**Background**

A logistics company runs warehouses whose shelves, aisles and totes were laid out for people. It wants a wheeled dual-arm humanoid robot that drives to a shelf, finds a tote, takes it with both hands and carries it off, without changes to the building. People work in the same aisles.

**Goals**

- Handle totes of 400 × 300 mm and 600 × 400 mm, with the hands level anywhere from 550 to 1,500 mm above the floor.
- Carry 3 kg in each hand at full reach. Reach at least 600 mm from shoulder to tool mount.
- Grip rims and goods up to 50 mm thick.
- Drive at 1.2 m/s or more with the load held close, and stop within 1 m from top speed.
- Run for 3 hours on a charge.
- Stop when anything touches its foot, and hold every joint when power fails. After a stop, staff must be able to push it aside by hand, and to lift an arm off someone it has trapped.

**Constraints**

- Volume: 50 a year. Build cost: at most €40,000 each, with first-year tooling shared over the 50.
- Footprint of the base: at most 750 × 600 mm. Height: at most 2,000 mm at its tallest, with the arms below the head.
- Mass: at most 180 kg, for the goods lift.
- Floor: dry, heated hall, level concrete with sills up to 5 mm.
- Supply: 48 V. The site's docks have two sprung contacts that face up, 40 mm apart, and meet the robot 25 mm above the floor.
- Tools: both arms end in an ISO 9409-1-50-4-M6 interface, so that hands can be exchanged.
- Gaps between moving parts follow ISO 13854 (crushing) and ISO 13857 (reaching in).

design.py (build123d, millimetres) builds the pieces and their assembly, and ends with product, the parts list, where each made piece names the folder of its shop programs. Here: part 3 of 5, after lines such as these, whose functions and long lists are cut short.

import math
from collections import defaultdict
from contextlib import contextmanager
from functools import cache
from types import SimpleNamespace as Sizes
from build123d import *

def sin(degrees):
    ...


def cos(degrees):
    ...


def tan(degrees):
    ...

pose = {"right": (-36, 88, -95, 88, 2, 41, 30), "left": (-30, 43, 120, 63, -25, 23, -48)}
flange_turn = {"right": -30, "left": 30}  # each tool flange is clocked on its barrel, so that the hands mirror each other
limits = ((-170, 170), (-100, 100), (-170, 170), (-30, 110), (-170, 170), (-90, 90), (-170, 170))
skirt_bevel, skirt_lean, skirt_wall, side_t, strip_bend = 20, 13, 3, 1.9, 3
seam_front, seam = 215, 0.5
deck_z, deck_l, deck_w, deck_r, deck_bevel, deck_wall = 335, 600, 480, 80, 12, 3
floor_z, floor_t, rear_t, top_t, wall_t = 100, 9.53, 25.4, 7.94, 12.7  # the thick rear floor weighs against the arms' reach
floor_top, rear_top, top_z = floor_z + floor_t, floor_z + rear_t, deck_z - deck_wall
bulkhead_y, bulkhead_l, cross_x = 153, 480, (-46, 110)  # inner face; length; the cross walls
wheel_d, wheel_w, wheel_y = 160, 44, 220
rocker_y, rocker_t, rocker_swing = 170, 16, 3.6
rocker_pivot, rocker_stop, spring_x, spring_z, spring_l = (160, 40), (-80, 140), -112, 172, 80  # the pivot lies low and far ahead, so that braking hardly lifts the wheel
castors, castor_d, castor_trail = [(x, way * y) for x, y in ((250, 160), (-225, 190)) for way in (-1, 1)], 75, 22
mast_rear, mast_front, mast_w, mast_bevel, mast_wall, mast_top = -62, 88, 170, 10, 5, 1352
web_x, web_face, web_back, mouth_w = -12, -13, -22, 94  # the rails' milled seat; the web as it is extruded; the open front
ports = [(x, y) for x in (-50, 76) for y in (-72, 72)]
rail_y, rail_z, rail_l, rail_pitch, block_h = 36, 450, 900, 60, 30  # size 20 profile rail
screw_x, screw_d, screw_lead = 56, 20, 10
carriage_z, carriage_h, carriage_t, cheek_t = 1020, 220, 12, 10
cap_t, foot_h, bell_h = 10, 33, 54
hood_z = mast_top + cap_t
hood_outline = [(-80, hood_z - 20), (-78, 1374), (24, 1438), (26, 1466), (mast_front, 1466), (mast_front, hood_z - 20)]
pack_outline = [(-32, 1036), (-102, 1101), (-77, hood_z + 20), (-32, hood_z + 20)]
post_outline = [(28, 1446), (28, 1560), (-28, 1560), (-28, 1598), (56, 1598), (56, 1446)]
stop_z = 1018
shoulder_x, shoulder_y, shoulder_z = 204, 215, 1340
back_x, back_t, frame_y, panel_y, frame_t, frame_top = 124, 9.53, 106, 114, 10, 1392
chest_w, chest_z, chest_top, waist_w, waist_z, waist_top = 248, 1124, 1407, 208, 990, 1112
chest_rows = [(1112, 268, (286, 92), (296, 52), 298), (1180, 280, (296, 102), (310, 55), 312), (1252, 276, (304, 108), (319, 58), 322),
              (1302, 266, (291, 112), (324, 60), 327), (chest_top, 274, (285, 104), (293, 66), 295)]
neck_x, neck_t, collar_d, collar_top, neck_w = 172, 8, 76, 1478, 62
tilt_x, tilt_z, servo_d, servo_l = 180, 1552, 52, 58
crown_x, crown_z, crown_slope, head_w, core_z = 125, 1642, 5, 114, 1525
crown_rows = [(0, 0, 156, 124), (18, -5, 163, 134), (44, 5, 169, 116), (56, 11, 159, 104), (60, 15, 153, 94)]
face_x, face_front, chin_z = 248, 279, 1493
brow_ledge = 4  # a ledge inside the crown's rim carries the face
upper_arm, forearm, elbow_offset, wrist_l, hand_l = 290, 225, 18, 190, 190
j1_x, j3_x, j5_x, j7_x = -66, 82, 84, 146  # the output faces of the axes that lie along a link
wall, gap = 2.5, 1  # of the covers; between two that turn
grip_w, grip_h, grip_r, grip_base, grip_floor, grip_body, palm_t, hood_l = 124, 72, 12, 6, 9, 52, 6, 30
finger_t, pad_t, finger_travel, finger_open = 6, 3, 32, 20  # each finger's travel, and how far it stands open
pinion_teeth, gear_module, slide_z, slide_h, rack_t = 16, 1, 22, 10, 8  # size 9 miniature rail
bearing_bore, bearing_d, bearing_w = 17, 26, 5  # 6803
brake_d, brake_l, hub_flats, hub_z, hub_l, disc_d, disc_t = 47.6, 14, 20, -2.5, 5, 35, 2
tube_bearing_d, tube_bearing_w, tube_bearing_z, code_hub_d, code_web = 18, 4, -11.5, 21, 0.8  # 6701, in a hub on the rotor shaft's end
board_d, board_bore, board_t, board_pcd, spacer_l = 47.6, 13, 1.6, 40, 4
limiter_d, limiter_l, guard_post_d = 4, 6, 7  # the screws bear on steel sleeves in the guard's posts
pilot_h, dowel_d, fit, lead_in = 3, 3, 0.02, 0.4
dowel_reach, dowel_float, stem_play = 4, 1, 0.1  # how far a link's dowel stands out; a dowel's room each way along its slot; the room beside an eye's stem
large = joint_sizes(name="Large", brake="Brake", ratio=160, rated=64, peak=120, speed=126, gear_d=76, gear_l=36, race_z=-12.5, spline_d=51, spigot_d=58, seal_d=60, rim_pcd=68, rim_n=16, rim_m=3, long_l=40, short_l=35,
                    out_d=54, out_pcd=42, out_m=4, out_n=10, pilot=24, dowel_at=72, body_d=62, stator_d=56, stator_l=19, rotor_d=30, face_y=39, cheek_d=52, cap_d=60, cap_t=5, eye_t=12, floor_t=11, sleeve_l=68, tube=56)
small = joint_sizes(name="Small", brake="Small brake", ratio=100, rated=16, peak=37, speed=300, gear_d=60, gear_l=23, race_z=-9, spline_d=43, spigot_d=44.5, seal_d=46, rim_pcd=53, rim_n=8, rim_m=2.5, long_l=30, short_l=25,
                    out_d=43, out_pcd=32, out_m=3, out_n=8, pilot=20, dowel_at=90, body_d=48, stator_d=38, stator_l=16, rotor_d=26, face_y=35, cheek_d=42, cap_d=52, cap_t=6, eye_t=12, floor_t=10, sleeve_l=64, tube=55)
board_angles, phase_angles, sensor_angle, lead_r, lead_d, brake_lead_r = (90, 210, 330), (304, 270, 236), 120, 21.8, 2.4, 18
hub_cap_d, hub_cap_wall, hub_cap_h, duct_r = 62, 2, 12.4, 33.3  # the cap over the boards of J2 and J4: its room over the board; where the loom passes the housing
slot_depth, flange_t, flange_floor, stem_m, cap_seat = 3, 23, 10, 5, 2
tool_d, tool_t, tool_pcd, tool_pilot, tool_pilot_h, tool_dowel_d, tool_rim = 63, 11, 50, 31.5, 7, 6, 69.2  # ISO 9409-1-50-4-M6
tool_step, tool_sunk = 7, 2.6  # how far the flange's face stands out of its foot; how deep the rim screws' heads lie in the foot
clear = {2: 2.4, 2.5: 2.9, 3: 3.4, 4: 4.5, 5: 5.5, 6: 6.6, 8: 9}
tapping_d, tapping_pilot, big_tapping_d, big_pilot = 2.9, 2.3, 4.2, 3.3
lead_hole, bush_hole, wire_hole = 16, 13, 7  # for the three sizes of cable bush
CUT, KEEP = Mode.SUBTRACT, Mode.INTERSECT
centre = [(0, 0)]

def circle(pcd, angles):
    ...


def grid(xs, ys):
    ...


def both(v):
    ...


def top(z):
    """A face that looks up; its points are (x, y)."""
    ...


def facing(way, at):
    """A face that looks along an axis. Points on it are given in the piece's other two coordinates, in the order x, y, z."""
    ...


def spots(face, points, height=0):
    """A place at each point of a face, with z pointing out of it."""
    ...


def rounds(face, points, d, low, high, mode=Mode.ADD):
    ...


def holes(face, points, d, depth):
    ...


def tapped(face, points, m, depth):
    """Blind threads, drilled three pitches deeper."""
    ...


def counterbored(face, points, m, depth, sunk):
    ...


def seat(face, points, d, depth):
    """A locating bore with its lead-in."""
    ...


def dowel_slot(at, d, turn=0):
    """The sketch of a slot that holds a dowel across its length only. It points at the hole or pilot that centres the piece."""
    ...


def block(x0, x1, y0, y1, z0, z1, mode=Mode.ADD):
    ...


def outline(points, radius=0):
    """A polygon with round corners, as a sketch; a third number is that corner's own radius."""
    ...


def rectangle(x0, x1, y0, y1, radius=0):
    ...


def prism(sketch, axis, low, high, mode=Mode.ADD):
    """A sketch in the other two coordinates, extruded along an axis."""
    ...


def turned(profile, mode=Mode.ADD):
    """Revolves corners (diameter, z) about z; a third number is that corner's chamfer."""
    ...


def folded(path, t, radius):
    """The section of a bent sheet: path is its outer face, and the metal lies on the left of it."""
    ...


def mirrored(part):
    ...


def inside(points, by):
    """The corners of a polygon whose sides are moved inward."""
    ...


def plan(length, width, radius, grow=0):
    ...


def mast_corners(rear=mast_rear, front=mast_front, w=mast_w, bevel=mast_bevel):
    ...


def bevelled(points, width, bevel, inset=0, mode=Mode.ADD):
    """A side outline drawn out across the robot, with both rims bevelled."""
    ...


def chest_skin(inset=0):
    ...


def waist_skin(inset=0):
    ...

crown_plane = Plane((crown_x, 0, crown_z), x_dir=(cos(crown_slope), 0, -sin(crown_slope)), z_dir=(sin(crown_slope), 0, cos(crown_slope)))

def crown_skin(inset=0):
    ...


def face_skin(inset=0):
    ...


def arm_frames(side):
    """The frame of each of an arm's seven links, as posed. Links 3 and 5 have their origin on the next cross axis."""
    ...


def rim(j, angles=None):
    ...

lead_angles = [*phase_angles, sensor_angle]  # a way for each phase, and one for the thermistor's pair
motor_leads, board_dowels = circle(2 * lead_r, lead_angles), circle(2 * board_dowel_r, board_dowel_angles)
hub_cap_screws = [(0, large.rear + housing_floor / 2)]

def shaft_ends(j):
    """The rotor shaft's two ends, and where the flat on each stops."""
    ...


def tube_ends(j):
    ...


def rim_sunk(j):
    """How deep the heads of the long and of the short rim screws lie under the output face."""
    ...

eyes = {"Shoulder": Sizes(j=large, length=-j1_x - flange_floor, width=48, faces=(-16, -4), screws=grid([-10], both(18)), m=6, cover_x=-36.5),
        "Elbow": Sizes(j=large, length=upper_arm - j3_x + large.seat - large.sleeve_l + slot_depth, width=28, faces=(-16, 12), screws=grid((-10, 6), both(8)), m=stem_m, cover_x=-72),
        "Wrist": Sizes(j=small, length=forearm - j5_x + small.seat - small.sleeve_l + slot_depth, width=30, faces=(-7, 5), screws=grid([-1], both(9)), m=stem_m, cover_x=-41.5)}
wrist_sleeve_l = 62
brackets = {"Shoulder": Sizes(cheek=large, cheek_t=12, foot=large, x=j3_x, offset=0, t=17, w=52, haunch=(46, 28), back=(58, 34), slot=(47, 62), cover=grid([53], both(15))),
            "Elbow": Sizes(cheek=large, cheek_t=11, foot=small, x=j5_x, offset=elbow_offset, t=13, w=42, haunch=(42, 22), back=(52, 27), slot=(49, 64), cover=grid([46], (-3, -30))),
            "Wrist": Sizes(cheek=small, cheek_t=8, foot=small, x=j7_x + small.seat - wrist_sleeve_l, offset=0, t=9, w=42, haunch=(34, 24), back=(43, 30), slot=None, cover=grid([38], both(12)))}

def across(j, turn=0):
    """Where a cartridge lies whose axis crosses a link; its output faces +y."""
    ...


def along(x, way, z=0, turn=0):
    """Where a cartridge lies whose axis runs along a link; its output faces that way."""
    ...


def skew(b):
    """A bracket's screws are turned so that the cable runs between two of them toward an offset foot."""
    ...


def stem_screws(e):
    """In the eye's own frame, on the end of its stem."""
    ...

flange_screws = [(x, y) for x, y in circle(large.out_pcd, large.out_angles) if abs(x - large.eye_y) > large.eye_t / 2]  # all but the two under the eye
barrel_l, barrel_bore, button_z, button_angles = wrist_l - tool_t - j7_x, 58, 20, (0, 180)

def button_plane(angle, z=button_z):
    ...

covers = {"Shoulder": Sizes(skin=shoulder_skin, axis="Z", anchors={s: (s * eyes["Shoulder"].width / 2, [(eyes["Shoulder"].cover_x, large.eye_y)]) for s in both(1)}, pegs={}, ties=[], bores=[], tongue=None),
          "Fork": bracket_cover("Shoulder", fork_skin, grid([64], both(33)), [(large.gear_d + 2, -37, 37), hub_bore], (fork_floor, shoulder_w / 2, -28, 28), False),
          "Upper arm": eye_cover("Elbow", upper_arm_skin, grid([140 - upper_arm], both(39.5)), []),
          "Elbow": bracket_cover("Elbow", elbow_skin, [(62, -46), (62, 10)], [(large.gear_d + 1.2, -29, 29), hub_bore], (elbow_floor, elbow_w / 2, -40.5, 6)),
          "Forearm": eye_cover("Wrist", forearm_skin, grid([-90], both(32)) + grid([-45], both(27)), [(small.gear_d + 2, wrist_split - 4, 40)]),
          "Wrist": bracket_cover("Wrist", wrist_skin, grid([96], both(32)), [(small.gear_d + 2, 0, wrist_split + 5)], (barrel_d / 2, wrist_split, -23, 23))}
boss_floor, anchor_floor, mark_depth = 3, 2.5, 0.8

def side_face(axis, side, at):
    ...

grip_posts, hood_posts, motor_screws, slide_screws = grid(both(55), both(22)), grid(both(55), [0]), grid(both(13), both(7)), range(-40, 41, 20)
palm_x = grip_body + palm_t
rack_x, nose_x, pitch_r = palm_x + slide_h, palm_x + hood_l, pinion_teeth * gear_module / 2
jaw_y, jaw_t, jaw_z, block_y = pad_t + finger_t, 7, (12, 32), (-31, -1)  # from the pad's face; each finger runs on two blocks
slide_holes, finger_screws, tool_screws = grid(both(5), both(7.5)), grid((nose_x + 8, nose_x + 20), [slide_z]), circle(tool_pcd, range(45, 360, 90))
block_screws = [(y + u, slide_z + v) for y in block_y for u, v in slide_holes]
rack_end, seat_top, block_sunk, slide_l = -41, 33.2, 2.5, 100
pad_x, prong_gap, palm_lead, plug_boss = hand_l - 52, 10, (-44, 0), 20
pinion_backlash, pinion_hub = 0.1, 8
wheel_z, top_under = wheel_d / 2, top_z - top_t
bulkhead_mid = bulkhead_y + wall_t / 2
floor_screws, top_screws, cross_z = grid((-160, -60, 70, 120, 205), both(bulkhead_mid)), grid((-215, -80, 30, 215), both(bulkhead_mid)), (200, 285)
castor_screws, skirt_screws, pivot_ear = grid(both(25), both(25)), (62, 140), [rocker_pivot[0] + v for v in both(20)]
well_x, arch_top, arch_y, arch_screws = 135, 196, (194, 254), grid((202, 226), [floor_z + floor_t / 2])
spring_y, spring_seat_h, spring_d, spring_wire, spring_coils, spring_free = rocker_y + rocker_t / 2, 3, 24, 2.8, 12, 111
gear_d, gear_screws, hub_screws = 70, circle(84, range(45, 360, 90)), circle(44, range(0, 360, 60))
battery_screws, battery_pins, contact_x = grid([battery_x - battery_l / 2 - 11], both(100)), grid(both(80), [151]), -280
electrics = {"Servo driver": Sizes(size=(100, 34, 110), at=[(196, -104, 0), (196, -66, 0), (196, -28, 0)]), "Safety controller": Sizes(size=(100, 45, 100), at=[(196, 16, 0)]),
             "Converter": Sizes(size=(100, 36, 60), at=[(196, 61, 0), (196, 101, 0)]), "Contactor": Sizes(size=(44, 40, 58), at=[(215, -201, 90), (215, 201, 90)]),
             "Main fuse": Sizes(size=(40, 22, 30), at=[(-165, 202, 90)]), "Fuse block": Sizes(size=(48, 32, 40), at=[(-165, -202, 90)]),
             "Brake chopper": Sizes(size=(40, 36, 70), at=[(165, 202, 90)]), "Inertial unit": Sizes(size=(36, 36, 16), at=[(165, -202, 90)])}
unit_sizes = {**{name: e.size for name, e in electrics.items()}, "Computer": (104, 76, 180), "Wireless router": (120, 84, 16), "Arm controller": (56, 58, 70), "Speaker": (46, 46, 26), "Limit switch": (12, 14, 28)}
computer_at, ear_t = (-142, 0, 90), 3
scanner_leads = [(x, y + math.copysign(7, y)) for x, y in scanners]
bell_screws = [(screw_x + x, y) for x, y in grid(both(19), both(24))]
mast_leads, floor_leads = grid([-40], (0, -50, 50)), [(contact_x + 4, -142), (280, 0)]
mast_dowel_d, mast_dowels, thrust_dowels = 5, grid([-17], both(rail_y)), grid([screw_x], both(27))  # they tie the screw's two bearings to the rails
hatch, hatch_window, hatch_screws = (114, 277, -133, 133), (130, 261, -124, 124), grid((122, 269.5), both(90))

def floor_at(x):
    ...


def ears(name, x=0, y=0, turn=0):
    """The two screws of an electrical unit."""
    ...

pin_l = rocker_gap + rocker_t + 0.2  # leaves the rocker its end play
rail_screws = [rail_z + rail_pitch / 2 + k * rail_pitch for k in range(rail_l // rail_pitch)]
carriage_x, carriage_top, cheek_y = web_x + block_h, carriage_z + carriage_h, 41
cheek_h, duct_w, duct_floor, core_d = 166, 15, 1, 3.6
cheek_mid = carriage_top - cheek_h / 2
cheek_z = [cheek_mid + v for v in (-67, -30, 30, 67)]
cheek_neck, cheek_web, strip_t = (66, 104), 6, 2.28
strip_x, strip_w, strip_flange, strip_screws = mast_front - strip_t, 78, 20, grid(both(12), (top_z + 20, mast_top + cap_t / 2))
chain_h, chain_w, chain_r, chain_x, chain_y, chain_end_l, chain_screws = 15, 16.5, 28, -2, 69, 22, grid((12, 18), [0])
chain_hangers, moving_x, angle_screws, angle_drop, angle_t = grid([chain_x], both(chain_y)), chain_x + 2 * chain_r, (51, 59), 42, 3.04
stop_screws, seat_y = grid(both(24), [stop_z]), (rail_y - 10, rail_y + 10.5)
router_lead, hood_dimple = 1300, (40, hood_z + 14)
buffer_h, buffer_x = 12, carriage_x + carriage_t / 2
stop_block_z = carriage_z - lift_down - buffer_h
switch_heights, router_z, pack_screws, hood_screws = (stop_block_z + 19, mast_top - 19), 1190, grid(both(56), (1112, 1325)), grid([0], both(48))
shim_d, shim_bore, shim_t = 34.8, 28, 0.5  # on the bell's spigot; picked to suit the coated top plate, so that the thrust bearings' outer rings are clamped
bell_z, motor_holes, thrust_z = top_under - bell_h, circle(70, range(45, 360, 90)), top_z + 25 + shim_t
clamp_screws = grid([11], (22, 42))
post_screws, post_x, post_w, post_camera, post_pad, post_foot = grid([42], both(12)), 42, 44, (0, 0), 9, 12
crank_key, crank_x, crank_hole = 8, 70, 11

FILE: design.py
def make_coupling():
    with BuildPart() as p:
        turned([(14, 16), (32, 16, 0.5), (32, 28), (28, 28), (28, 36), (32, 36), (32, 48, 0.5), (12, 48), (12, 32), (14, 32)])
        for y, z in clamp_screws:
            block(-0.5, 0.5, 0, 16, z - 7, z + 7, CUT)
        counterbored(facing("+X", 16), clamp_screws, 3, 16, 12)
        holes(facing("+X", 0), clamp_screws, 3, 16)
    return p.part


def make_mast_cap():
    face = top(hood_z)
    with BuildPart() as p:
        prism(outline(mast_corners(front=strip_x), 2), "Z", mast_top, hood_z)
        seat(face, [(screw_x, 0)], 32 + fit, cap_t)
        holes(face, ports, clear[8], cap_t)
        holes(face, hood_screws, 4, cap_t)
        holes(face, [(buffer_x, 0)], 5, cap_t)
        holes(face, mast_leads + chain_hangers, lead_hole, cap_t)
        holes(face, [(x + u, y) for x, y in chain_hangers for u, _ in chain_screws], 3, cap_t)
        holes(face, mast_dowels[1:], mast_dowel_d + fit, cap_t)
        prism(dowel_slot(mast_dowels[0], mast_dowel_d, 90), "Z", mast_top, hood_z, CUT)
        tapped(facing("+X", strip_x), [(y, z) for y, z in strip_screws if z > rail_z], 3, 7)
    return p.part


def make_stop_block():
    with BuildPart() as p:
        block(web_face, buffer_x + 9, -20, 20, stop_block_z - 20, stop_block_z)
        counterbored(facing("+X", buffer_x + 9), grid(both(12), [stop_block_z - 10]), 5, 50, buffer_x + 9 - web_x - 31)
        tapped(top(stop_block_z), [(buffer_x, 0)], 5, 10)
    return p.part


def make_buffer():
    with BuildPart() as p:
        turned([(0, -8), (5, -8, 0.5), (5, 0), (16, 0), (15, buffer_h, 1), (0, buffer_h)])
    return p.part


strip_tab = 28


def make_mast_strip():
    """A steel channel that closes the mast's front; its flanges stop under the cap."""
    x, y = mast_front - strip_flange, strip_w / 2
    with BuildPart() as p:
        prism(folded([(x, -y), (mast_front, -y), (mast_front, y), (x, y)], strip_t, strip_bend), "Z", deck_z + 1, mast_top - 2)
        block(strip_x, mast_front, *both(strip_tab), mast_top - 2, hood_z)
        holes(facing("+X", mast_front), strip_screws, clear[3], strip_t)
    return p.part


def make_stop_button():
    """An enclosed unit with its contact blocks inside; its foot lies on z = 0."""
    ears_at = [(0, y) for y, _ in stop_screws]
    with BuildPart() as p:
        turned([(12, 0), (40, 0), (38, 38, 2), (18, 38), (18, 44), (0, 44), (0, 2), (12, 2)])
        for x, y in ears_at:
            prism(rectangle(-7, 7, *sorted((0.5 * y, 1.25 * y)), 4), "Z", 0, ear_t)
        holes(top(ear_t), ears_at, clear[4], ear_t)
    return p.part


def make_stop_mushroom():
    with BuildPart() as p:
        turned([(0, 44), (32, 44, 1), (32, 54), (24, 63), (10, 67), (0, 67)])
    return p.part


def make_mast_hood():
    roof = hood_outline[3][1]
    guide = Plane((screw_x, 0, hood_z), z_dir=(crank_x - screw_x, 0, roof - hood_z))  # a tube that leads the hand drive's key
    with BuildPart() as room:
        bevelled(hood_outline, mast_w, 8, wall)
        rounds(top(hood_z), hood_screws, 13, -30, 120, CUT)
        rounds(guide, centre, crank_hole + 2 * wall, 5, 120, CUT)
        block(0, post_x + 18, *both(post_w / 2 + 2), roof - post_pad, roof, CUT)  # a pad under the post
    with BuildPart() as p:
        bevelled(hood_outline, mast_w, 8)
        add(room.part, mode=CUT)
        block(-100, 100, -100, 100, hood_z, 1500, KEEP)
        counterbored(top(hood_z + 100), hood_screws, 4, 100, 96)
        holes(top(roof), post_screws, clear[4], post_pad)
        holes(top(roof), [(post_x, 0)], 10, post_pad)
        rounds(guide, centre, crank_hole - 1, 0, 110, CUT)
        holes(top(roof), [(crank_x, 0)], crank_hole, 3.5)
        for way in both(1):
            holes(side_face("Y", way, way * mast_w / 2), [hood_dimple], 22, 1)
    return p.part


def make_hood_plug():  # of rubber, drawn free
    with BuildPart() as p:
        turned([(0, -3), (crank_hole + 0.5, -3, 0.4), (crank_hole + 0.5, 0), (crank_hole + 4, 0), (crank_hole + 4, 1.5, 0.8), (0, 1.5)])
    return p.part


def make_mast_pack():
    with BuildPart() as room:
        bevelled(pack_outline, mast_w, 3, wall)
        rounds(facing("-X", mast_rear), pack_screws, 13, -20, 60, CUT)
    with BuildPart() as p:
        bevelled(pack_outline, mast_w, 3)
        add(room.part, mode=CUT)
        block(-120, mast_rear + mast_bevel - 2, -100, 100, 1000, hood_z - seam, KEEP)
        prism(outline(mast_corners(w=mast_w + 0.6)), "Z", 1000, hood_z, CUT)
        counterbored(facing("-X", mast_rear - 60), pack_screws, 4, 60, 56)
    return p.part


def make_sensor_post():
    foot, under = hood_outline[3][1], post_outline[1][1]
    with BuildPart() as room:
        bevelled(post_outline, post_w, 4, wall)
        block(0, 100, -50, 50, foot - 30, foot + post_foot, CUT)
    with BuildPart() as p:
        bevelled(post_outline, post_w, 4)
        add(room.part, mode=CUT)
        block(-100, 100, -50, 50, foot, 1700, KEEP)
        holes(facing("-Z", foot), post_screws, big_pilot, post_foot)
        holes(facing("-Z", foot), [(post_x, 0)], 10, post_foot)
        holes(facing("-Z", under), [post_camera], 20.3, wall)
    return p.part


def make_post_camera():
    with BuildPart() as p:
        turned([(0, -18), (20, -18), (20, 0), (28, 0), (28, 8, 1), (18, 12), (12, 16), (0, 17)])
    return p.part


# ======== Torso frame
frame_x, frame_mid, neck_z = back_x + back_t, frame_y - frame_t / 2, frame_top + neck_t
frame_z, frame_screws, neck_screws = 1140, (1160, 1250, 1365), (150, 236)
panel_screws, cover_screws = [(146, 1305), (248, 1300), (225, 1160)], [(132, -70), (132, 70), (252, -40), (252, 40)]
chest_screws, waist_screws = grid(both(117), [chest_z + 8]), grid([back_x + back_t / 2], (1040, 1082))
harness_holes, controller_z, speaker_z = grid(both(cheek_y + cheek_t / 2 - cheek_web + duct_floor + core_d / 2), [cheek_mid]), 1068, 1215
power_l, power_w, power_z, power_screws = 100, 64, 1340, grid(both(45), both(27))
power_plugs = {"supply": (-20, -22), "controller": (14, -22), "right": (-38.5, -15.6), "left": (38.5, -15.6), "pan": (-14, 22), "tilt": (0, 22), "lights": (14, 22), "logic": (-30, 22), "safety": (28, 22)}
servo_case, servo_horn = circle(42, range(45, 360, 90)), circle(28, range(45, 360, 90))


def make_back_plate():
    front, back, lower = facing("+X", frame_x), facing("-X", back_x), waist_w / 2 - wall
    half = [(lower, 1020, 4), (lower, 1096, 6.5), (lower - 14, 1104, 6.5), (lower - 14, chest_z, 6.5), (chest_w / 2, chest_z, 3), (chest_w / 2, frame_top, 3)]
    with BuildPart() as p:
        prism(outline(half + [(-y, z, r) for y, z, r in half[::-1]]), "X", back_x, frame_x)
        holes(front, grid(both(cheek_y), cheek_z), clear[6], back_t)
        holes(front, grid(both(frame_mid), frame_screws), clear[6], back_t)
        holes(front, chest_screws, clear[4], back_t)
        holes(front, harness_holes, lead_hole, back_t)
        holes(front, ears("Arm controller", 0, controller_z, 90) + ears("Speaker", 0, speaker_z, 90), 4, back_t)
        holes(front, [(y, power_z + z) for y, z in power_screws], 3, back_t)
        for way in both(1):
            tapped(side_face("Y", way, way * lower), waist_screws, 3, 7)
    return p.part


def make_shoulder_plate():
    """Along y from its middle; it serves both sides."""
    face = facing("+Y", frame_t / 2)
    with BuildPart() as p:
        prism(outline([(frame_x, frame_z), (240, frame_z, 10), (258, 1280, 20), (258, frame_top, 4), (frame_x, frame_top)]), "Y", *both(frame_t / 2))
        prism(rectangle(frame_x + 24, 222, frame_z + 34, 1280, 12), "Y", *both(frame_t / 2), CUT)
        for way in both(1):
            seat(side_face("Y", way, way * frame_t / 2), [(shoulder_x, shoulder_z)], large.body_d + fit, frame_t)
        holes(face, [(shoulder_x + x, shoulder_z + z) for x, z in rim(large)] + panel_screws, 3, frame_t)
        tapped(facing("-X", frame_x), grid([0], frame_screws), 6, 12)
        tapped(top(frame_top), grid(neck_screws, [0]), 4, 10)
    return p.part


def make_neck_plate():
    face = top(neck_z)
    with BuildPart() as p:
        prism(rectangle(back_x, 260, *both(panel_y), 4), "Z", frame_top, neck_z)
        for way in both(1):
            prism(rectangle(150, 238, way * 50, way * 86, 10), "Z", frame_top, neck_z, CUT)
        counterbored(face, grid(neck_screws, both(frame_mid)), 4, neck_t, 4.5)
        holes(face, [(neck_x + x, y) for x, y in servo_case], clear[3], neck_t)
        holes(face, [(neck_x, 0)], 24, neck_t)
        holes(face, cover_screws, 3, neck_t)
    return p.part


def make_power_board():
    with BuildPart() as p:
        prism(plan(power_l, power_w, 3), "Z", 0, board_t)
        holes(top(board_t), power_screws, 3.2, board_t)
    return p.part


# ======== Torso covers
panel_t, notch_z, notch_x = 3, 1289, 268
chest_slot, chest_dimple = (42, 46, 1256, 1290), Plane((280, 115.5, 1385), z_dir=(4, 3, 0))

def make_chest(side):
    """One half."""
    with BuildPart() as room:
        add(chest_skin(wall))
        block(100, 400, -150, 150, 1000, chest_z + wall, CUT)
        block(notch_x + 20, 400, -3, 3, chest_z, chest_top - 40, CUT)  # a rib for the bond
        rounds(facing("+X", frame_x), chest_screws, 12, -30, 16, CUT)
    with BuildPart() as p:
        add(chest_skin())
        add(room.part, mode=CUT)
        prism(outline([(100, 1090), (284, 1090), (284, chest_rows[0][0]), (270, chest_z), (100, chest_z)]), "Y", -150, 150, CUT)
        block(frame_x, 400, 0, 150, 1000, 1500, KEEP)  # split to fit the printer
        prism(outline([(100, notch_z), (260, notch_z, 5), (notch_x + 3, chest_top + 10), (100, chest_top + 10)]), "Y", -150, 150, CUT)
        prism(rectangle(frame_x + 6, 196, 1148, notch_z - 9, 4), "Y", -150, 150, CUT)
        block(frame_x, 215, -72, 72, chest_z, chest_z + wall, CUT)  # for the cables
        prism(outline([(244, neck_z), (280, neck_z), (280, chest_top - 1), (272, chest_top - 1), (272, neck_z + 3), (244, neck_z + 3)]), "Y", 0, 52)  # lies on the neck plate
        for x, y in cover_screws[3:]:
            prism(rectangle(x - 20, x + 2, y - 2, y + 2, 2), "Z", neck_z, neck_z + 3, CUT)
        holes(facing("-X", frame_x), chest_screws, big_pilot, 12)
        prism(rectangle(*chest_slot, 1.9), "X", 310, 340, CUT)
        holes(chest_dimple, centre, 5, 2)
    return p.part if side > 0 else mirrored(p.part)


def make_side_panel(side):
    face = facing("+Y", panel_y + panel_t)
    with BuildPart() as p:
        prism(outline([(frame_x, frame_z), (236, frame_z, 5), (268, 1280, 10), (268, neck_z + 3), (frame_x, neck_z + 3)]), "Y", panel_y, panel_y + panel_t)
        with Locations(*spots(face, [(shoulder_x, shoulder_z)], 15)):
            Cone(47, 42, 30)
        rounds(facing("+Y", 0), panel_screws, 9, frame_y, panel_y)  # they stand on the shoulder plate
        rounds(face, [(shoulder_x, shoulder_z)], large.gear_d + 3, -panel_t, 30, CUT)
        holes(face, panel_screws, clear[3], panel_y + panel_t - frame_y)
        for z in range(1184, 1270, 12):  # vents
            prism(rectangle(160, 190, z, z + 3, 1.5), "Y", panel_y, panel_y + panel_t, CUT)
    return p.part if side > 0 else mirrored(p.part)


def make_top_cover():
    low = neck_z + 3
    with BuildPart() as p:
        prism(rectangle(back_x, notch_x, *both(panel_y + panel_t), 4), "Z", low, low + 3)
        block(back_x, back_x + 14, *both(panel_y - 4), neck_z, low)
        with Locations((neck_x, 0, low + 3 + 8)):
            Cone(collar_d / 2 + 8, collar_d / 2, 16)
        rounds(top(0), [(neck_x, 0)], collar_d, low, collar_top)
        rounds(top(0), [(neck_x, 0)], collar_d - 2 * wall, neck_z, collar_top, CUT)
        holes(top(low + 3), cover_screws, clear[3], 6)
    return p.part


def make_waist():
    with BuildPart() as p:
        add(waist_skin())
        add(waist_skin(wall), mode=CUT)
        block(back_x - 2, 400, -150, 150, 900, 1200, KEEP)
        block(100, frame_x + 1, *both(waist_w / 2 - wall - 8), waist_top - 6, waist_top, CUT)
        block(100, 215, -72, 72, waist_top - wall, waist_top, CUT)  # for the cables
        holes(facing("+Y", waist_w / 2), waist_screws, clear[3], waist_w)
    return p.part


# ======== Neck and head
horn_z, ear_y, ear_w, neck_floor, neck_top = neck_z + servo_l, -23, 10, 7, 1510
sheet_t, shelf_z, bracket_x = 3.04, 1591, (158, 268)
horn_y = ear_y + servo_l
head_path = [(horn_y + sheet_t, tilt_z - 22), (horn_y + sheet_t, shelf_z), (-45, shelf_z)]
core_screws, camera_screws, helmet_screws = [(176, -30), (176, 18), (226, -6)], grid([258], both(22.5)), grid([60], both(34))
face_window = [(-29, 1522), (29, 1522), (41, 1546), (41, 1620), (-41, 1620), (-41, 1546)]


def make_head_servo():
    """Its rear face at z = 0."""
    with BuildPart() as p:
        turned([(16.1, 0), (servo_d, 0, 1), (servo_d, servo_l - 4, 1), (16.1, servo_l - 4)])
        holes(facing("-Z", 0), servo_case, 3, 7)
    return p.part


def make_head_servo_output():
    with BuildPart() as p:
        turned([(12, 1), (16, 1), (16, servo_l - 3.95), (38, servo_l - 3.95), (38, servo_l, 0.5), (12, servo_l)])
        holes(top(servo_l), servo_horn, 3, 3.9)
    return p.part


def make_neck():
    column = lambda grow: Pos(neck_x, 0) * plan(neck_w - 2, 56, 16, grow)
    face, out = facing("+Y", ear_y), ear_y - ear_w
    with BuildPart(mode=Mode.PRIVATE) as ear:  # a gusset inside the column takes over its thickness
        prism(outline([(neck_x - 12, neck_top - 30), (neck_x + 14, neck_top - 30), (neck_x + 14, neck_top), (tilt_x + 24, tilt_z - 22), (tilt_x + 24, tilt_z - 10), (tilt_x - 22, tilt_z - 10)]), "Y", out, 0)
        rounds(face, [(tilt_x, tilt_z)], servo_d, -ear_w, 0)
        gusset = [(ear_y - 1, neck_top - 30), (ear_y + 7, neck_top - 10), (ear_y + 7, neck_top + 12), (ear_y, neck_top + 15)]
        prism(outline([*gusset, (ear_y, shelf_z), (out, shelf_z), (out, neck_top + 10), (-28, neck_top + 2), (-28, neck_top - 30)]), "X", 100, 300, KEEP)
    with BuildPart() as p:
        prism(column(0), "Z", horn_z, neck_top)
        prism(column(-5), "Z", horn_z + neck_floor, neck_top, CUT)
        add(ear.part)
        holes(face, [(tilt_x + x, tilt_z + z) for x, z in servo_case], clear[3], ear_w)
        holes(face, [(tilt_x, tilt_z)], 24, ear_w)
        holes(top(horn_z + neck_floor), [(neck_x + x, y) for x, y in servo_horn], clear[3], neck_floor)
        holes(top(horn_z + neck_floor), [(neck_x, 0)], 14, neck_floor)
        for way in both(1):  # sunk side panels
            prism(rectangle(neck_x - 12, neck_x + 14, collar_top + 6, neck_top - 5, 3), "Y", *sorted((way * 27, way * 29)), CUT)
    return p.part


def make_head_bracket():
    with BuildPart() as p:
        prism(folded(head_path, sheet_t, 3.5), "X", *bracket_x)
        holes(facing("+Y", horn_y + sheet_t), [(tilt_x + x, tilt_z + z) for x, z in servo_horn], clear[3], sheet_t)
        holes(facing("+Y", horn_y + sheet_t), [(tilt_x, tilt_z)], bush_hole, sheet_t)
        holes(top(shelf_z), core_screws, 3, sheet_t)
        holes(top(shelf_z), camera_screws, clear[3], sheet_t)
    return p.part


def make_depth_camera():
    with BuildPart() as p:
        prism(rectangle(-45, 45, shelf_z, shelf_z + 25, 8), "X", 246, 271)
        holes(facing("+X", 271), grid((-28, -8, 22, 34), [shelf_z + 12.5]), 8, 1)
        holes(facing("-Z", shelf_z), camera_screws, 3, 5)
    return p.part


def make_head_core():
    rim_z = lambda x: crown_z - (x - crown_x) * tan(crown_slope)
    side = [(143, core_z - 20), (143, core_z), (128, rim_z(128) + 20), (300, rim_z(128) + 20), (300, core_z - 20)]
    lid = lambda down: outline([(100, core_z - 9 * down), (face_x + 4 + 9 * down, core_z - 9 * down), (face_x + 4 + 9 * down, rim_z(face_x + 4 + 9 * down) - down), (100, rim_z(100) - down)])
    with BuildPart() as room:
        bevelled(side, head_w, 8, wall)
        prism(lid(wall), "Y", -80, 80, KEEP)
        rounds(top(shelf_z), core_screws, 10, 0, 70, CUT)
        rounds(crown_plane, helmet_screws, 8, -10, 5, CUT)
    with BuildPart() as p:
        bevelled(side, head_w, 8)
        prism(lid(0), "Y", -80, 80, KEEP)
        add(room.part, mode=CUT)
        counterbored(top(shelf_z + 70), core_screws, 3, 70, 65)
        holes(crown_plane, helmet_screws, tapping_pilot, 10)
        holes(crown_plane, [(85, 30)], 12, wall + 1)
    return p.part


def brow_plane(side):
    """The middle of the crown's sloping side, where a light lies."""
    (h0, _, _, w0), (h1, _, _, w1) = crown_rows[1:3]
    lean = (w0 - w1) / 2 / (h1 - h0)
    return crown_plane.location * Plane((78, side * (w0 / 2 - 17 * lean), h0 + 17), x_dir=(1, 0, 0), z_dir=(0, side, lean)).location


def make_helmet():
    with BuildPart() as room:
        add(crown_skin(wall))
        extrude(crown_plane * rectangle(face_x - crown_x + wall, 200, -80, 80), brow_ledge, both=True, mode=CUT)
        add(face_skin(wall))
        rounds(crown_plane, helmet_screws, 10, 0, 70, CUT)
    with BuildPart() as p:
        add(crown_skin())
        add(face_skin())
        add(room.part, mode=CUT)
        prism(outline(face_window, 6), "X", face_front - wall - 1, face_front + 1, CUT)
        rounds(crown_plane, helmet_screws, 3.2, 0, boss_floor, CUT)
        rounds(crown_plane, helmet_screws, 6.2, boss_floor, 70, CUT)
        for side in both(1):
            extrude(Plane(brow_plane(side)).offset(-1) * plan(105, 15, 7.5), 3, mode=CUT)
            holes(Plane(brow_plane(side)), centre, 5, 5)
    return p.part


def make_brow_light():
    with BuildPart() as p:
        prism(plan(104, 14, 7), "Z", -1, 1)
    return p.part


def make_visor():
    with BuildPart() as p:
        prism(outline(inside(face_window, -3), 8), "X", face_front - wall - 2, face_front - wall)
    return p.part


# ======== Putting it together: every copy's place and body, and the order, joins and joints
places, bodies, pieces = defaultdict(list), {"base": []}, {}
order, joins, joints, couples, drives, stops, springs, tools, cables = [[]], [], [], [], [], [], [], [], []
UP, DOWN, AHEAD, BEHIND, LEFT, RIGHT = (0, 0, 1), (0, 0, -1), (1, 0, 0), (-1, 0, 0), (0, 1, 0), (0, -1, 0)
here = Location()


def point(frame, p=(0, 0, 0)):
    return [round(v, 4) for v in (frame * Pos(*p)).position]


def toward(frame, way=UP):
    return [round(v, 6) for v in ((frame * Pos(*way)).position - frame.position).normalized()]


def place(piece, at, body):
    places[piece].append(at)
    name = f"{piece}-{len(places[piece])}"
    bodies.setdefault(body, []).append(name)
    return name


def step(names, frame, way, travel):
    order[-1].append({"put": names, "from": toward(frame, way), "travel": travel} if any("put" in s for s in order[-1]) else {"put": names})


def put(piece, at=here, body="base", way=UP, travel=40):
    """Places a copy, which comes in from a way that is given in its own coordinates."""
    name = place(piece, at, body)
    step([name], at, way, travel)
    return name


def put_unit(parts, at, way=UP, travel=40):
    """The parts (piece, body) of a bought unit, or (piece, body, place) where a part stands turned."""
    names = [place(piece, own[0] if own else at, body) for piece, body, *own in parts]
    step(names, at, way, travel)
    return names


def screws(kind, size, length, frame, face, points, body="base", height=0, room=50):
    """Cap screws are of class 12.9. Every screw that goes into metal is set in medium threadlocker."""
    piece = f"{kind} screw {'' if kind == 'Tapping' else 'M'}{size}x{length}"
    pieces[piece] = {"bought": {"Cap": "ISO4762", "Button": "ISO7380", "Countersunk": "ISO10642", "Set": "ISO4026", "Tapping": "TAPPING"}[kind] + " " + piece.split()[-1], "finish": "blackened steel"}
    seats = [frame * s for s in spots(face, points, height)]
    names = [place(piece, at, body) for at in seats]
    step(names, seats[0], UP, length + room)
    return names


@contextmanager
def group(name, frame, way, travel):
    """What is put in here is built aside, and then goes in as one."""
    order.append([])
    yield
    steps = order.pop()
    first = not any("put" in s for s in order[-1])
    order[-1] += [{"group": name, "steps": steps}, {"put": ["@" + name]} if first else {"put": ["@" + name], "from": toward(frame, way), "travel": travel}]


def join(a, b, how):
    joins.append([a, b, how])


def bushes(host, face, points, body="base", frame=here, size="Wide"):
    """Lines the holes where cables pass a metal wall."""
    for at in spots(face, points):
        join(put(f"{size} cable bush", frame * at, body, UP, 12), host, "press")


def dowels(host, face, points, body="base"):
    for at in spots(face, points, -9):
        join(put("Mast dowel", at, body, UP, 20), host, "press")


def joint(name, kind, on, moves, frame, axis, **more):
    joints.append({"name": name, "type": kind, "on": on, "moves": moves, "at": point(frame), "axis": toward(frame, axis), **more})


def corners_of(runs):
    return [(body, (frame * Pos(*p[:3])).position) for body, frame, *points in runs for p in points]


def cable(d, finish, *runs):
    """Each run is a body, a frame, and corners in that frame; the cable rounds them at a little over three diameters, or at a fourth number."""
    corners, radii = corners_of(runs), [p[3] if len(p) > 3 else 3.1 * d for _, _, *points in runs for p in points]
    ways = [(b - a).normalized() for (_, a), (_, b) in zip(corners, corners[1:])]
    through = [(*corners[0], ways[0])]
    for (body, p), radius, a, b in zip(corners[1:], radii[1:], ways, ways[1:]):
        angle = a.get_angle(b)
        if angle < 1:
            through.append((body, p, a))
            continue
        start, inward, steps = p - a * (radius * tan(angle / 2)), (b - a * a.dot(b)).normalized(), math.ceil(angle / 50)
        for turn in (angle * k / steps for k in range(steps + 1)):
            through.append((body, start + a * (radius * sin(turn)) + inward * (radius - radius * cos(turn)), a * cos(turn) + inward * sin(turn)))
    through.append((*corners[-1], ways[-1]))
    apart = [t for t, following in zip(through, through[1:]) if (t[1] - following[1]).length > d / 2] + through[-1:]
    cables.append({"d": d, "finish": finish, "through": [[body, [round(v, 3) for v in p], [round(v, 4) for v in way]] for body, p, way in apart]})


def placed(piece, part):
    return [at * part for at in places[piece]]


def cartridge(j, axis, case, out, case_body, out_body, sense):
    """Builds a joint cartridge and screws it into its link. case and out are the frames of its housing and of its output."""
    rotor_body, size = axis + " rotor", j.name
    rings = [("Rotor bearing outer ring", case_body), ("Rotor bearing inner ring", rotor_body)]
    behind, board = case * Pos(0, 0, j.rear), case * Pos(0, 0, j.board) * Rot(180, 0, 0)
    with group(axis + " cartridge", case, UP, 100):
        housing = put(f"{size} housing", case, case_body)
        pins = [place("Board dowel", case * Pos(x, y, j.back), case_body) for x, y in board_dowels]
        step(pins, case, DOWN, 15)
        rear = put_unit(rings, case * Pos(0, 0, j.floor - bearing_w))
        stator = put(f"{size} stator", case, case_body)
        with group(axis + " rotor", case, UP, 60):
            shaft = put(f"{size} rotor shaft", case, rotor_body)
            rotor = put(f"{size} rotor", case, rotor_body)
        front = put_unit(rings, case * Pos(0, 0, j.front))
        plate = put(f"{size} bearing plate", case, case_body)
        join(put("Shaft seal", case * Pos(0, 0, -j.gear_l - 1), case_body, UP, 15), plate, "press")
        with group(axis + " gear", case, UP, 95):
            *_, output, flexspline, wave = put_unit([(f"{size} bearing race", case_body), (f"{size} circular spline", case_body), (f"{size} output ring", out_body, out),
                                                     (f"{size} flexspline", out_body, out), (f"{size} wave generator", rotor_body), (f"{size} tube seal", rotor_body, case * Pos(0, 0, shaft_ends(j)[0][0]))], case)[:-1]
            tube = put(f"{size} cable tube", out, out_body, DOWN, 45)
            put(f"{size} gear seal", case * Pos(0, 0, -j.gear_l + 0.4), case_body, DOWN, 70)
        screws("Cap", j.rim_m, j.short_l, case, top(-rim_sunk(j)[1]), rim(j, j.short_angles), case_body)
        *_, hub = put_unit([(j.brake, case_body), (j.brake + " disc", rotor_body), (j.brake + " hub", rotor_body)], behind, DOWN, 30)
        code_hub = put("Encoder hub", behind, rotor_body, DOWN, 25)
        steady = put_unit([("Tube bearing outer ring", rotor_body), ("Tube bearing inner ring", out_body)], behind * Pos(0, 0, tube_bearing_z - tube_bearing_w), DOWN, 20)
        motor_ring = put("Motor magnet ring", behind, rotor_body, DOWN, 15)
        step([place("Driver spacer", case * Pos(x, y, j.board), case_body) for x, y in circle(board_pcd, board_angles)], case, DOWN, 15)
        put("Driver board", board, case_body, UP, 15)
        output_ring = put("Output magnet ring", out * Pos(0, 0, tube_ends(j)[0]), out_body, DOWN, 10)
        with group(axis + " guard", case, DOWN, 10):
            guard = put("Loom guard", board * Pos(0, 0, board_t), case_body)
            limiters = [place("Guard sleeve", case * Pos(x, y, j.back - limiter_l), case_body) for x, y in circle(board_pcd, board_angles)]
            step(limiters, case, DOWN, 10)
        screws("Cap", 2.5, 30, case, facing("-Z", j.back - limiter_l), circle(board_pcd, board_angles), case_body)
    screws("Cap", j.rim_m, j.long_l, case, top(-rim_sunk(j)[0]), rim(j, j.long_angles), case_body)
    # Retaining compound on slip fits; the bearings are bonded under preload
    for a, b in ((stator, housing), (rotor, shaft), (rear[0], housing), (front[0], plate), (rear[1], shaft), (front[1], shaft), (wave, shaft), (hub, shaft), (tube, output),
                 (code_hub, shaft), (steady[0], code_hub), (steady[1], tube), (motor_ring, code_hub), (output_ring, tube), *grid(limiters, [guard])):
        join(a, b, "glue")
    for pin in pins:
        join(pin, housing, "press")
    joint(rotor_body, "hinge", case_body, rotor_body, case, UP)
    couples.append({"follows": rotor_body, "drive": axis, "ratio": -sense * j.ratio, "between": [wave, flexspline], "unit": True})
    drives.append({"joint": axis, "by": [stator, rotor], "rated": j.rated, "peak": j.peak, "speed": j.speed, "brake": True})
    tie = place("Loom tie", board * Pos(0, 0, board_t), case_body)
    order[-1].append({"put": [tie], "in_place": "tied"})
    join(tie, guard, "tie")
    start = [(lead_r, 0, j.floor + 1)] if j is large else [(j.stator_d / 2 - 2, 0, j.floor + 1.3), (lead_r, 0, j.floor - 1.7)]
    for angle, finish in zip(lead_angles, ("red plastic", "yellow plastic", "blue plastic", "white plastic")):  # U, V, W and the thermistor's pair
        cable(1.3, finish, (case_body, case * Rot(0, 0, angle), *start, (lead_r, 0, j.board)))
    x, y = circle(2 * brake_lead_r, [sensor_angle])[0]
    cable(1.3, "black plastic", (case_body, case, (x, y, j.rear - brake_l), (x, y, j.board)))  # the brake's pair


def cover_pair(name, frame, body):
    c = covers[name]
    for side, word in ((1, "left" if c.axis == "Y" else "upper"), (-1, "right" if c.axis == "Y" else "lower")):
        put(f"{name} cover {word}", frame, body, tuple(side * (c.axis == a) for a in "XYZ"), 60)
        if side in c.anchors:
            at, points = c.anchors[side]
            screws("Button", 3, 8, frame, side_face(c.axis, side, at), points, body, anchor_floor)
    if c.ties:
        screws("Tapping", tapping_d, 9.5, frame, side_face(c.axis, -1, 0), c.ties, body, boss_floor)


def gripper(side, frame, hand):
    grip = f"{side} grip"
    body = put("Gripper body", frame, hand)
    join(put("Tool plug", frame * along(0, 1).location, hand, UP, 70), body, "glue")
    with group(side + " palm", frame, AHEAD, 40):
        bushes(put("Palm plate", frame, hand), facing("+X", palm_x), [palm_lead], hand, frame, "Small")
        motor, shaft = put_unit([("Gripper motor", hand), ("Gripper motor shaft", grip)], frame, BEHIND, 40)
        screws("Cap", 3, 10, frame, facing("+X", palm_x), motor_screws, hand)
        axis = frame * along(rack_x, 1, turn=90).location
        pinion = put("Pinion", axis, grip, UP, 25)
        screws("Set", 3, 4, axis, facing("+X", 6.5), [(0, -pinion_hub / 2)], grip, room=40)
        join(pinion, shaft, "glue")  # retaining compound, besides the set screw on the flat
        moving = []
        for turn, word in ((0, "first"), (180, "second")):
            finger, track = f"{side} {word} finger", frame * Rot(turn, 0, 0)
            at = track * Pos(0, finger_open, 0)
            put("Finger rail", track * Pos(palm_x, 0, slide_z), hand, AHEAD, 30)
            screws("Cap", 3, 8, track, facing("+X", palm_x + 3), grid(slide_screws, [slide_z]), hand)
            for y in block_y:
                put("Finger block", at * Pos(palm_x, y, slide_z), finger, LEFT, 80)
            jaw = put("Jaw", at, finger, AHEAD, 20)
            screws("Cap", 3, 8, at, facing("+X", rack_x + rack_t - block_sunk), block_screws, finger)
            joint(finger, "slide", hand, finger, at * Pos(rack_x, block_y[1], slide_z), LEFT, range=[-finger_open, finger_travel - finger_open])
            couples.append({"follows": finger, "drive": grip, "ratio": math.radians(pitch_r), "between": [jaw, pinion]})
            moving.append((finger, at, jaw))
    screws("Cap", 4, 12, frame, facing("+X", palm_x), grip_posts, hand)
    with group(side + " hood", frame, AHEAD, 65):
        hood = put("Gripper hood", frame, hand)
        join(put("Palm camera", frame, hand, BEHIND, 35), hood, "glue")
    screws("Cap", 3, 10, frame, facing("+X", palm_x + 4), hood_posts, hand)
    pads = []
    for finger, at, jaw in moving:
        with group(finger, at, AHEAD, 40):
            blade = put("Finger", at, finger)
            for z in both(19.5):
                pads.append(put("Finger pad", at * Plane(((pad_x + hand_l - 2) / 2, pad_t, z), x_dir=AHEAD, z_dir=RIGHT).location, finger, UP, 10))
                join(pads[-1], blade, "glue")
        screws("Cap", 4, 12, at, facing("+Y", jaw_y + jaw_t), finger_screws, finger)
        stops.append({"joint": finger, "at": finger_travel - finger_open, "between": [jaw, hood]})
    stops.extend({"joint": finger, "at": -finger_open, "between": pair} for (finger, *_), pair in zip(moving, ([pads[0], pads[3]], [pads[2], pads[1]])))
    joint(grip, "hinge", hand, grip, frame * Pos(rack_x, 0, 0), BEHIND, range=[round(math.degrees(v / pitch_r), 2) for v in (-finger_open, finger_travel - finger_open)])
    drives.append({"joint": grip, "by": [motor, shaft], "rated": 1.6, "peak": 2.4, "speed": 430, "brake": True})  # the worm locks itself; there is no brake besides


def arm_bodies(side):
    return ["torso", *(f"{side} {n}" for n in ("shoulder", "fork", "upper arm", "elbow", "forearm", "wrist", "hand"))]


def palm_frame(side):
    return arm_frames(side)[7] * Pos(wrist_l, 0, 0) * Rot(flange_turn[side], 0, 0)


def arm_cartridges(side):
    """For J1 to J7: the size, the frames of housing and output, the numbers of their links, and the sense in which the output turns."""
    f = arm_frames(side)
    on = lambda k, plane: f[k] * plane.location
    return [(large, on(0, along(j1_x, 1, turn=180 * (side == "left"))), on(1, along(j1_x, 1)), 0, 1, 1),
            (large, on(1, across(large)), on(2, across(large)), 1, 2, 1),
            (large, on(3, along(j3_x - upper_arm, -1)), on(2, along(j3_x, -1)), 3, 2, 1),
            (large, on(3, across(large)), on(4, across(large, skew(brackets["Elbow"]))), 3, 4, -1),
            (small, on(5, along(j5_x - forearm, -1)), on(4, along(j5_x, -1, -elbow_offset)), 5, 4, 1),
            (small, on(5, across(small)), on(6, across(small)), 5, 6, -1),
            (small, on(6, along(j7_x, 1, turn=180)), on(7, along(j7_x, 1)), 6, 7, 1)]


def fit_cartridge(side, number):
    j, case, out, a, b, sense = arm_cartridges(side)[number - 1]
    cartridge(j, f"{side} J{number}", case, out, arm_bodies(side)[a], arm_bodies(side)[b], sense)


def arm(side):
    f, link, c = arm_frames(side), arm_bodies(side), [None, *arm_cartridges(side)]
    case, out = [None, *(v[1] for v in c[1:])], [None, *(v[2] for v in c[1:])]

    def eye(name, number, body):
        e, j = eyes[name], eyes[name].j
        at = case[number] * Pos(0, 0, j.seat)
        put(f"{name} eye", at, body, AHEAD, 20)
        screws("Cap", e.m, 16, at, facing("-X", -e.length), stem_screws(e), body, flange_floor - 6.5 if name == "Shoulder" else j.floor_t - slot_depth)

    def hub_cap(number):
        put("Hub cap", case[number], link[number - 1], DOWN, 45)
        for way in both(1):
            screws("Button", 2.5, 6, case[number], side_face("Y", way, way * (large.body_d / 2 + 0.1 + hub_cap_wall)), hub_cap_screws, link[number - 1])

    def pin(host, body, j, face, way=DOWN):
        """The dowel that clocks a link is pressed into the bare link and slips into the gear's output, so that no press loads the gear."""
        join(put("Joint dowel", face * Pos(*circle(j.out_pcd, [j.dowel_at])[0], -dowel_reach), body, way, 10), host, "press")

    def bracket(name, k, foot_face, way=DOWN):
        b = brackets[name]
        with group(f"{side} {name.lower()} bracket", f[k], BEHIND, 20):
            host = put(f"{name} bracket", f[k], link[k])
            pin(host, link[k], b.cheek, out[k])
            pin(host, link[k], b.foot, foot_face, way)
        screws("Cap", b.foot.out_m, {"Shoulder": 25, "Elbow": 18, "Wrist": 16}[name], f[k], along(b.x - b.t, -1, -b.offset), circle(b.foot.out_pcd, b.foot.out_angles), link[k], room=90)

    def cap(name, number):
        j, t = brackets[name].cheek, brackets[name].cheek_t
        put(f"{name} cap", out[number] * Pos(0, 0, t), link[number], UP, 15)
        screws("Cap", j.out_m, 20 if j is large else 16, out[number], top(t + cap_seat), circle(j.out_pcd, j.out_angles), link[number])

    with group(side + " shoulder", out[1], UP, 20):
        pin(put("Shoulder flange", out[1], link[1]), link[1], large, out[1])
        eye("Shoulder", 2, link[1])
    screws("Cap", 4, 30, out[1], top(flange_t), flange_screws, link[1])
    fit_cartridge(side, 2)
    hub_cap(2)
    cover_pair("Shoulder", f[1], link[1])
    with group(side + " upper arm", out[2], UP, 8):
        put("Upper arm sleeve", case[3], link[3])
        eye("Elbow", 4, link[3])
        fit_cartridge(side, 3)
        fit_cartridge(side, 4)
        hub_cap(4)
        cover_pair("Upper arm", f[3], link[3])
        bracket("Shoulder", 2, out[3])
    screws("Cap", 4, 20, out[2], top(brackets["Shoulder"].cheek_t), circle(large.out_pcd, large.out_angles), link[2])
    cover_pair("Fork", f[2], link[2])
    with group(side + " forearm", out[4], UP, 8):
        put("Forearm sleeve", case[5], link[5])
        eye("Wrist", 6, link[5])
        fit_cartridge(side, 5)
        fit_cartridge(side, 6)
        cover_pair("Forearm", f[5], link[5])
        bracket("Elbow", 4, out[5])
    cap("Elbow", 4)
    cover_pair("Elbow", f[4], link[4])
    with group(side + " wrist", out[6], UP, 8):
        put("Wrist sleeve", case[7], link[6])
        bracket("Wrist", 6, case[7] * Pos(0, 0, small.seat - wrist_sleeve_l), UP)
        fit_cartridge(side, 7)
    cap("Wrist", 6)
    cover_pair("Wrist", f[6], link[6])
    hand, palm = link[7], palm_frame(side)
    flange = palm * along(0, 1).location
    with group(side + " barrel", out[7], UP, 20):
        barrel_copy = put("Wrist barrel", out[7], hand)
        pin(barrel_copy, hand, small, out[7])
    screws("Cap", 3, 12, out[7], top(6), circle(small.out_pcd, small.out_angles), hand)
    for angle in button_angles:
        join(put("Teach button", out[7] * button_plane(angle).location, hand, UP, 20), barrel_copy, "glue")
    with group(side + " flange", flange, UP, 15):
        flange_copy = put("Tool flange", flange, hand)
        join(put("Tool socket", flange, hand, UP, 20), flange_copy, "glue")
    screws("Cap", 2.5, 6, flange, top(-tool_step - tool_sunk), circle(tool_rim, range(30, 360, 60)), hand)
    join(put("Tool dowel", flange * Pos(tool_pcd / 2, 0, -7), hand, UP, 15), flange_copy, "press")
    put("Gripper base", palm, hand, AHEAD, 15)
    screws("Cap", 6, 14, flange, top(grip_base), tool_screws, hand)
    with group(side + " gripper", palm, AHEAD, 30):
        gripper(side, palm, hand)
    screws("Cap", 4, 12, palm, facing("-X", 0), grip_posts, hand)
    for k, axis in enumerate((AHEAD, LEFT, AHEAD, RIGHT, AHEAD, RIGHT, AHEAD), 1):
        at = out[k] if axis == AHEAD else f[k]
        joint(f"{side} J{k}", "hinge", link[k - 1], link[k], Location(at.position, f[k].orientation), axis, range=[v - pose[side][k - 1] for v in limits[k - 1]])
    tools.append({"on": flange_copy, "at": point(palm, (pad_x, 0, 0)), "payload_kg": 3})


wheels = []


def unit(name, frame, body="base", length=8, travel=60):
    """An electrical unit on a face, with its two screws."""
    copy = put(name, frame, body, UP, travel)
    screws("Cap", 4, length, frame, top(ear_t), ears(name), body, room=unit_sizes[name][2])
    return copy


def fit_electrics(under_hatch):
    for name, e in electrics.items():
        for x, y, turn in e.at:
            if under_hatch == (x > hatch[0] and abs(y) < hatch[3]):
                unit(name, Pos(x, y, floor_at(x)) * Rot(0, 0, turn), length=10, travel=230)


def drive_unit(side, way):
    rocker, wheel = f"{side} rocker", f"{side} wheel"
    outward = lambda x, y, z: Plane((x, way * y, z), x_dir=AHEAD, z_dir=(0, way, 0)).location
    axle, pins = outward(0, rocker_y + rocker_t, wheel_z), [outward(x, bulkhead_y + wall_t, z) for x, z in (rocker_pivot, rocker_stop)]
    with group(side + " drive", axle, UP, 170):
        arm_copy = put("Rocker", Pos(0, way * spring_y, 0), rocker)
        join(put("Rocker bush", pins[0], rocker, DOWN, 30), arm_copy, "press")
        motor, output = put_unit([("Wheel drive", rocker), ("Wheel drive output", wheel)], axle, UP, 160)
        screws("Cap", 6, 16, axle, top(6), gear_screws, rocker)
        put("Spring seat", Pos(spring_x, way * spring_y, spring_z), rocker)
        screws("Cap", 6, 16, here, top(spring_z + 5), [(spring_x, way * spring_y)], rocker)
    for at in pins:
        pin = put("Rocker pin", at, "base", UP, 60)
        screws("Cap", 8, 35, at, top(pin_l + 4), centre)
    arch = Rot(0, 0, 90 - 90 * way)
    put("Wheel arch", arch, "base", LEFT, 80)
    for end in both(1):
        screws("Button", 4, 10, arch, side_face("X", -end, end * (well_x - side_t)), arch_screws)
    with group(wheel, axle, UP, 60):
        hub = put("Wheel hub", axle, wheel)
        tyre = put("Tyre", axle, wheel, UP, 50)
    screws("Cap", 6, 16, axle, top(34), hub_screws, wheel)
    join(tyre, hub, "glue")
    foot = (spring_x, way * spring_y, spring_z + spring_seat_h)
    springs.append({"copy": put("Wheel spring", Pos(*foot), "base", UP, 190), "from": [rocker, foot], "to": ["base", (*foot[:2], foot[2] + spring_l)]})
    joint(rocker, "hinge", "base", rocker, Pos(rocker_pivot[0], way * spring_y, rocker_pivot[1]), LEFT, range=list(both(rocker_swing)))
    stops.extend({"joint": rocker, "at": at, "between": [arm_copy, pin]} for at in both(rocker_swing))
    joint(wheel, "hinge", rocker, wheel, Pos(0, way * wheel_y, wheel_z), LEFT)
    drives.append({"joint": wheel, "by": [motor, output], "rated": 19, "peak": 56, "speed": 1080, "brake": True})
    wheels.append([wheel, tyre])

def chassis():
    for way in both(1):
        put("Bulkhead", Pos(0, way * bulkhead_mid, 0), way=LEFT)
        for x in cross_x * (way < 0):
            put("Cross wall", Pos(x, 0, 0), way=LEFT)
        screws("Cap", 6, 25, here, side_face("Y", way, way * (bulkhead_y + wall_t)), grid(cross_x, cross_z))
    for end, lead in zip(("Rear", "Front"), floor_leads):
        plate, rear = put(f"{end} floor plate", way=DOWN, travel=90), end == "Rear"
        for face in (facing("-Z", floor_z), *[top(rear_top)] * rear):
            bushes(plate, face, [lead])
        screws("Cap", 6, 35 if rear else 20, here, facing("-Z", floor_z), [(x, y) for x, y in floor_screws if (x < 0) == rear])
    for k, (x, y) in enumerate(castors, 1):
        at, fork, wheel = Pos(x, y, 0), f"castor {k}", f"castor wheel {k}"
        axle = at * Pos(-castor_trail, 0, castor_d / 2) * Rot(-90, 0, 0)
        wheels.append([wheel, put_unit([("Castor plate", "base"), ("Castor fork", fork), ("Castor wheel", wheel, axle)], at, DOWN, 30)[2]])
        screws("Cap", 6, 12, at, facing("-Z", floor_z - 3), castor_screws, room=90)
        joint(fork, "hinge", "base", fork, at * Pos(0, 0, floor_z - 14), UP)
        joint(wheel, "hinge", fork, wheel, axle, UP)
    holder, *contacts = put_unit([("Charging block", "base"), *(("Charging contact", "base", Pos(0, y, 0)) for y in both(20))], here, DOWN, 30)
    for contact in contacts:
        join(contact, holder, "glue")  # its maker moulds them in
    screws("Cap", 4, 12, here, facing("-Z", floor_z - 5), grid([contact_x + 22], both(46)))
    fit_electrics(under_hatch=False)  # fuses, contactors and chopper stand outside the bulkheads, right behind the skirts
    drive_unit("right", -1)
    drive_unit("left", 1)


def column():
    axis, motor = Pos(screw_x, 0, 0), Pos(screw_x, 0, bell_z) * Rot(0, 0, 45)
    hub = Pos(screw_x, 0, bell_z)
    web = lambda z: Plane((web_face, 0, z), x_dir=UP, z_dir=AHEAD).location
    with group("column", here, UP, 220):
        bushes(put("Top plate"), facing("-Z", top_under), mast_leads + scanner_leads)
        for way in both(1):
            put("Spring post", Pos(spring_x, way * spring_y, top_under), way=DOWN)
        screws("Countersunk", 6, 20, here, top(top_z), grid([spring_x], both(spring_y)))
        with group("ball screw", here, UP, 50):
            screw, nut = put_unit([("Ball screw", "lift screw"), ("Ball nut", "torso")], axis)
            block_copy = put("Thrust block", way=DOWN, travel=100)
            dowels(block_copy, facing("-Z", top_z), thrust_dowels)
            for z in (thrust_z - 11, thrust_z - 22):
                outer, inner = put_unit([("Thrust bearing outer ring", "base"), ("Thrust bearing inner ring", "lift screw")], axis * Pos(0, 0, z), DOWN, 60)
                join(outer, block_copy, "press")  # push fits: the bell's spigot and the lock nut clamp the rings
                join(inner, screw, "press")
            put("Lock nut", axis * Pos(0, 0, thrust_z - 29), "lift screw", DOWN, 40)
        put("Thrust shim", axis * Pos(0, 0, thrust_z - 22 - shim_t), way=DOWN, travel=50)
        put("Motor bell", axis, way=DOWN, travel=50)
        screws("Cap", 5, 40, here, facing("-Z", bell_z + 30), bell_screws)
        with group("lift motor", here, DOWN, 60):
            stator, shaft = put_unit([("Lift motor", "base"), ("Lift motor shaft", "lift screw")], motor)
            coupling = put("Coupling", hub, "lift screw")
            screws("Cap", 3, 12, hub, facing("+X", 4), clamp_screws[:1], "lift screw")
        screws("Cap", 3, 12, hub, facing("+X", 4), clamp_screws[1:], "lift screw")
        join(coupling, shaft, "clamp")
        join(coupling, screw, "clamp")
        screws("Cap", 5, 16, motor, facing("-Z", -7), motor_holes, room=140)
        with group("beam", here, UP, 1040):
            beam = put("Mast beam")
            for face in (facing("-Z", top_z), top(mast_top)):
                dowels(beam, face, mast_dowels)
            bushes(beam, facing("-X", mast_rear), [(0, stop_z)], size="Small")
            for y in both(rail_y):
                put("Lift rail", Pos(web_x, y, 0), way=AHEAD, travel=110)
            screws("Cap", 5, 16, here, facing("+X", web_x + 9), grid(both(rail_y), rail_screws), room=90)
            for z in switch_heights:
                unit("Limit switch", web(z), length=10, travel=110)
            put("Stop block", way=AHEAD, travel=110)
            screws("Cap", 5, 40, here, facing("+X", web_x + 31), grid(both(12), [stop_block_z - 10]))
            lower = put("Buffer", Pos(buffer_x, 0, stop_block_z), travel=12)
        screws("Cap", 8, 25, here, facing("-Z", top_under), ports)
    screws("Countersunk", 6, 20, here, top(top_z), top_screws)
    return screw, nut, stator, shaft, lower
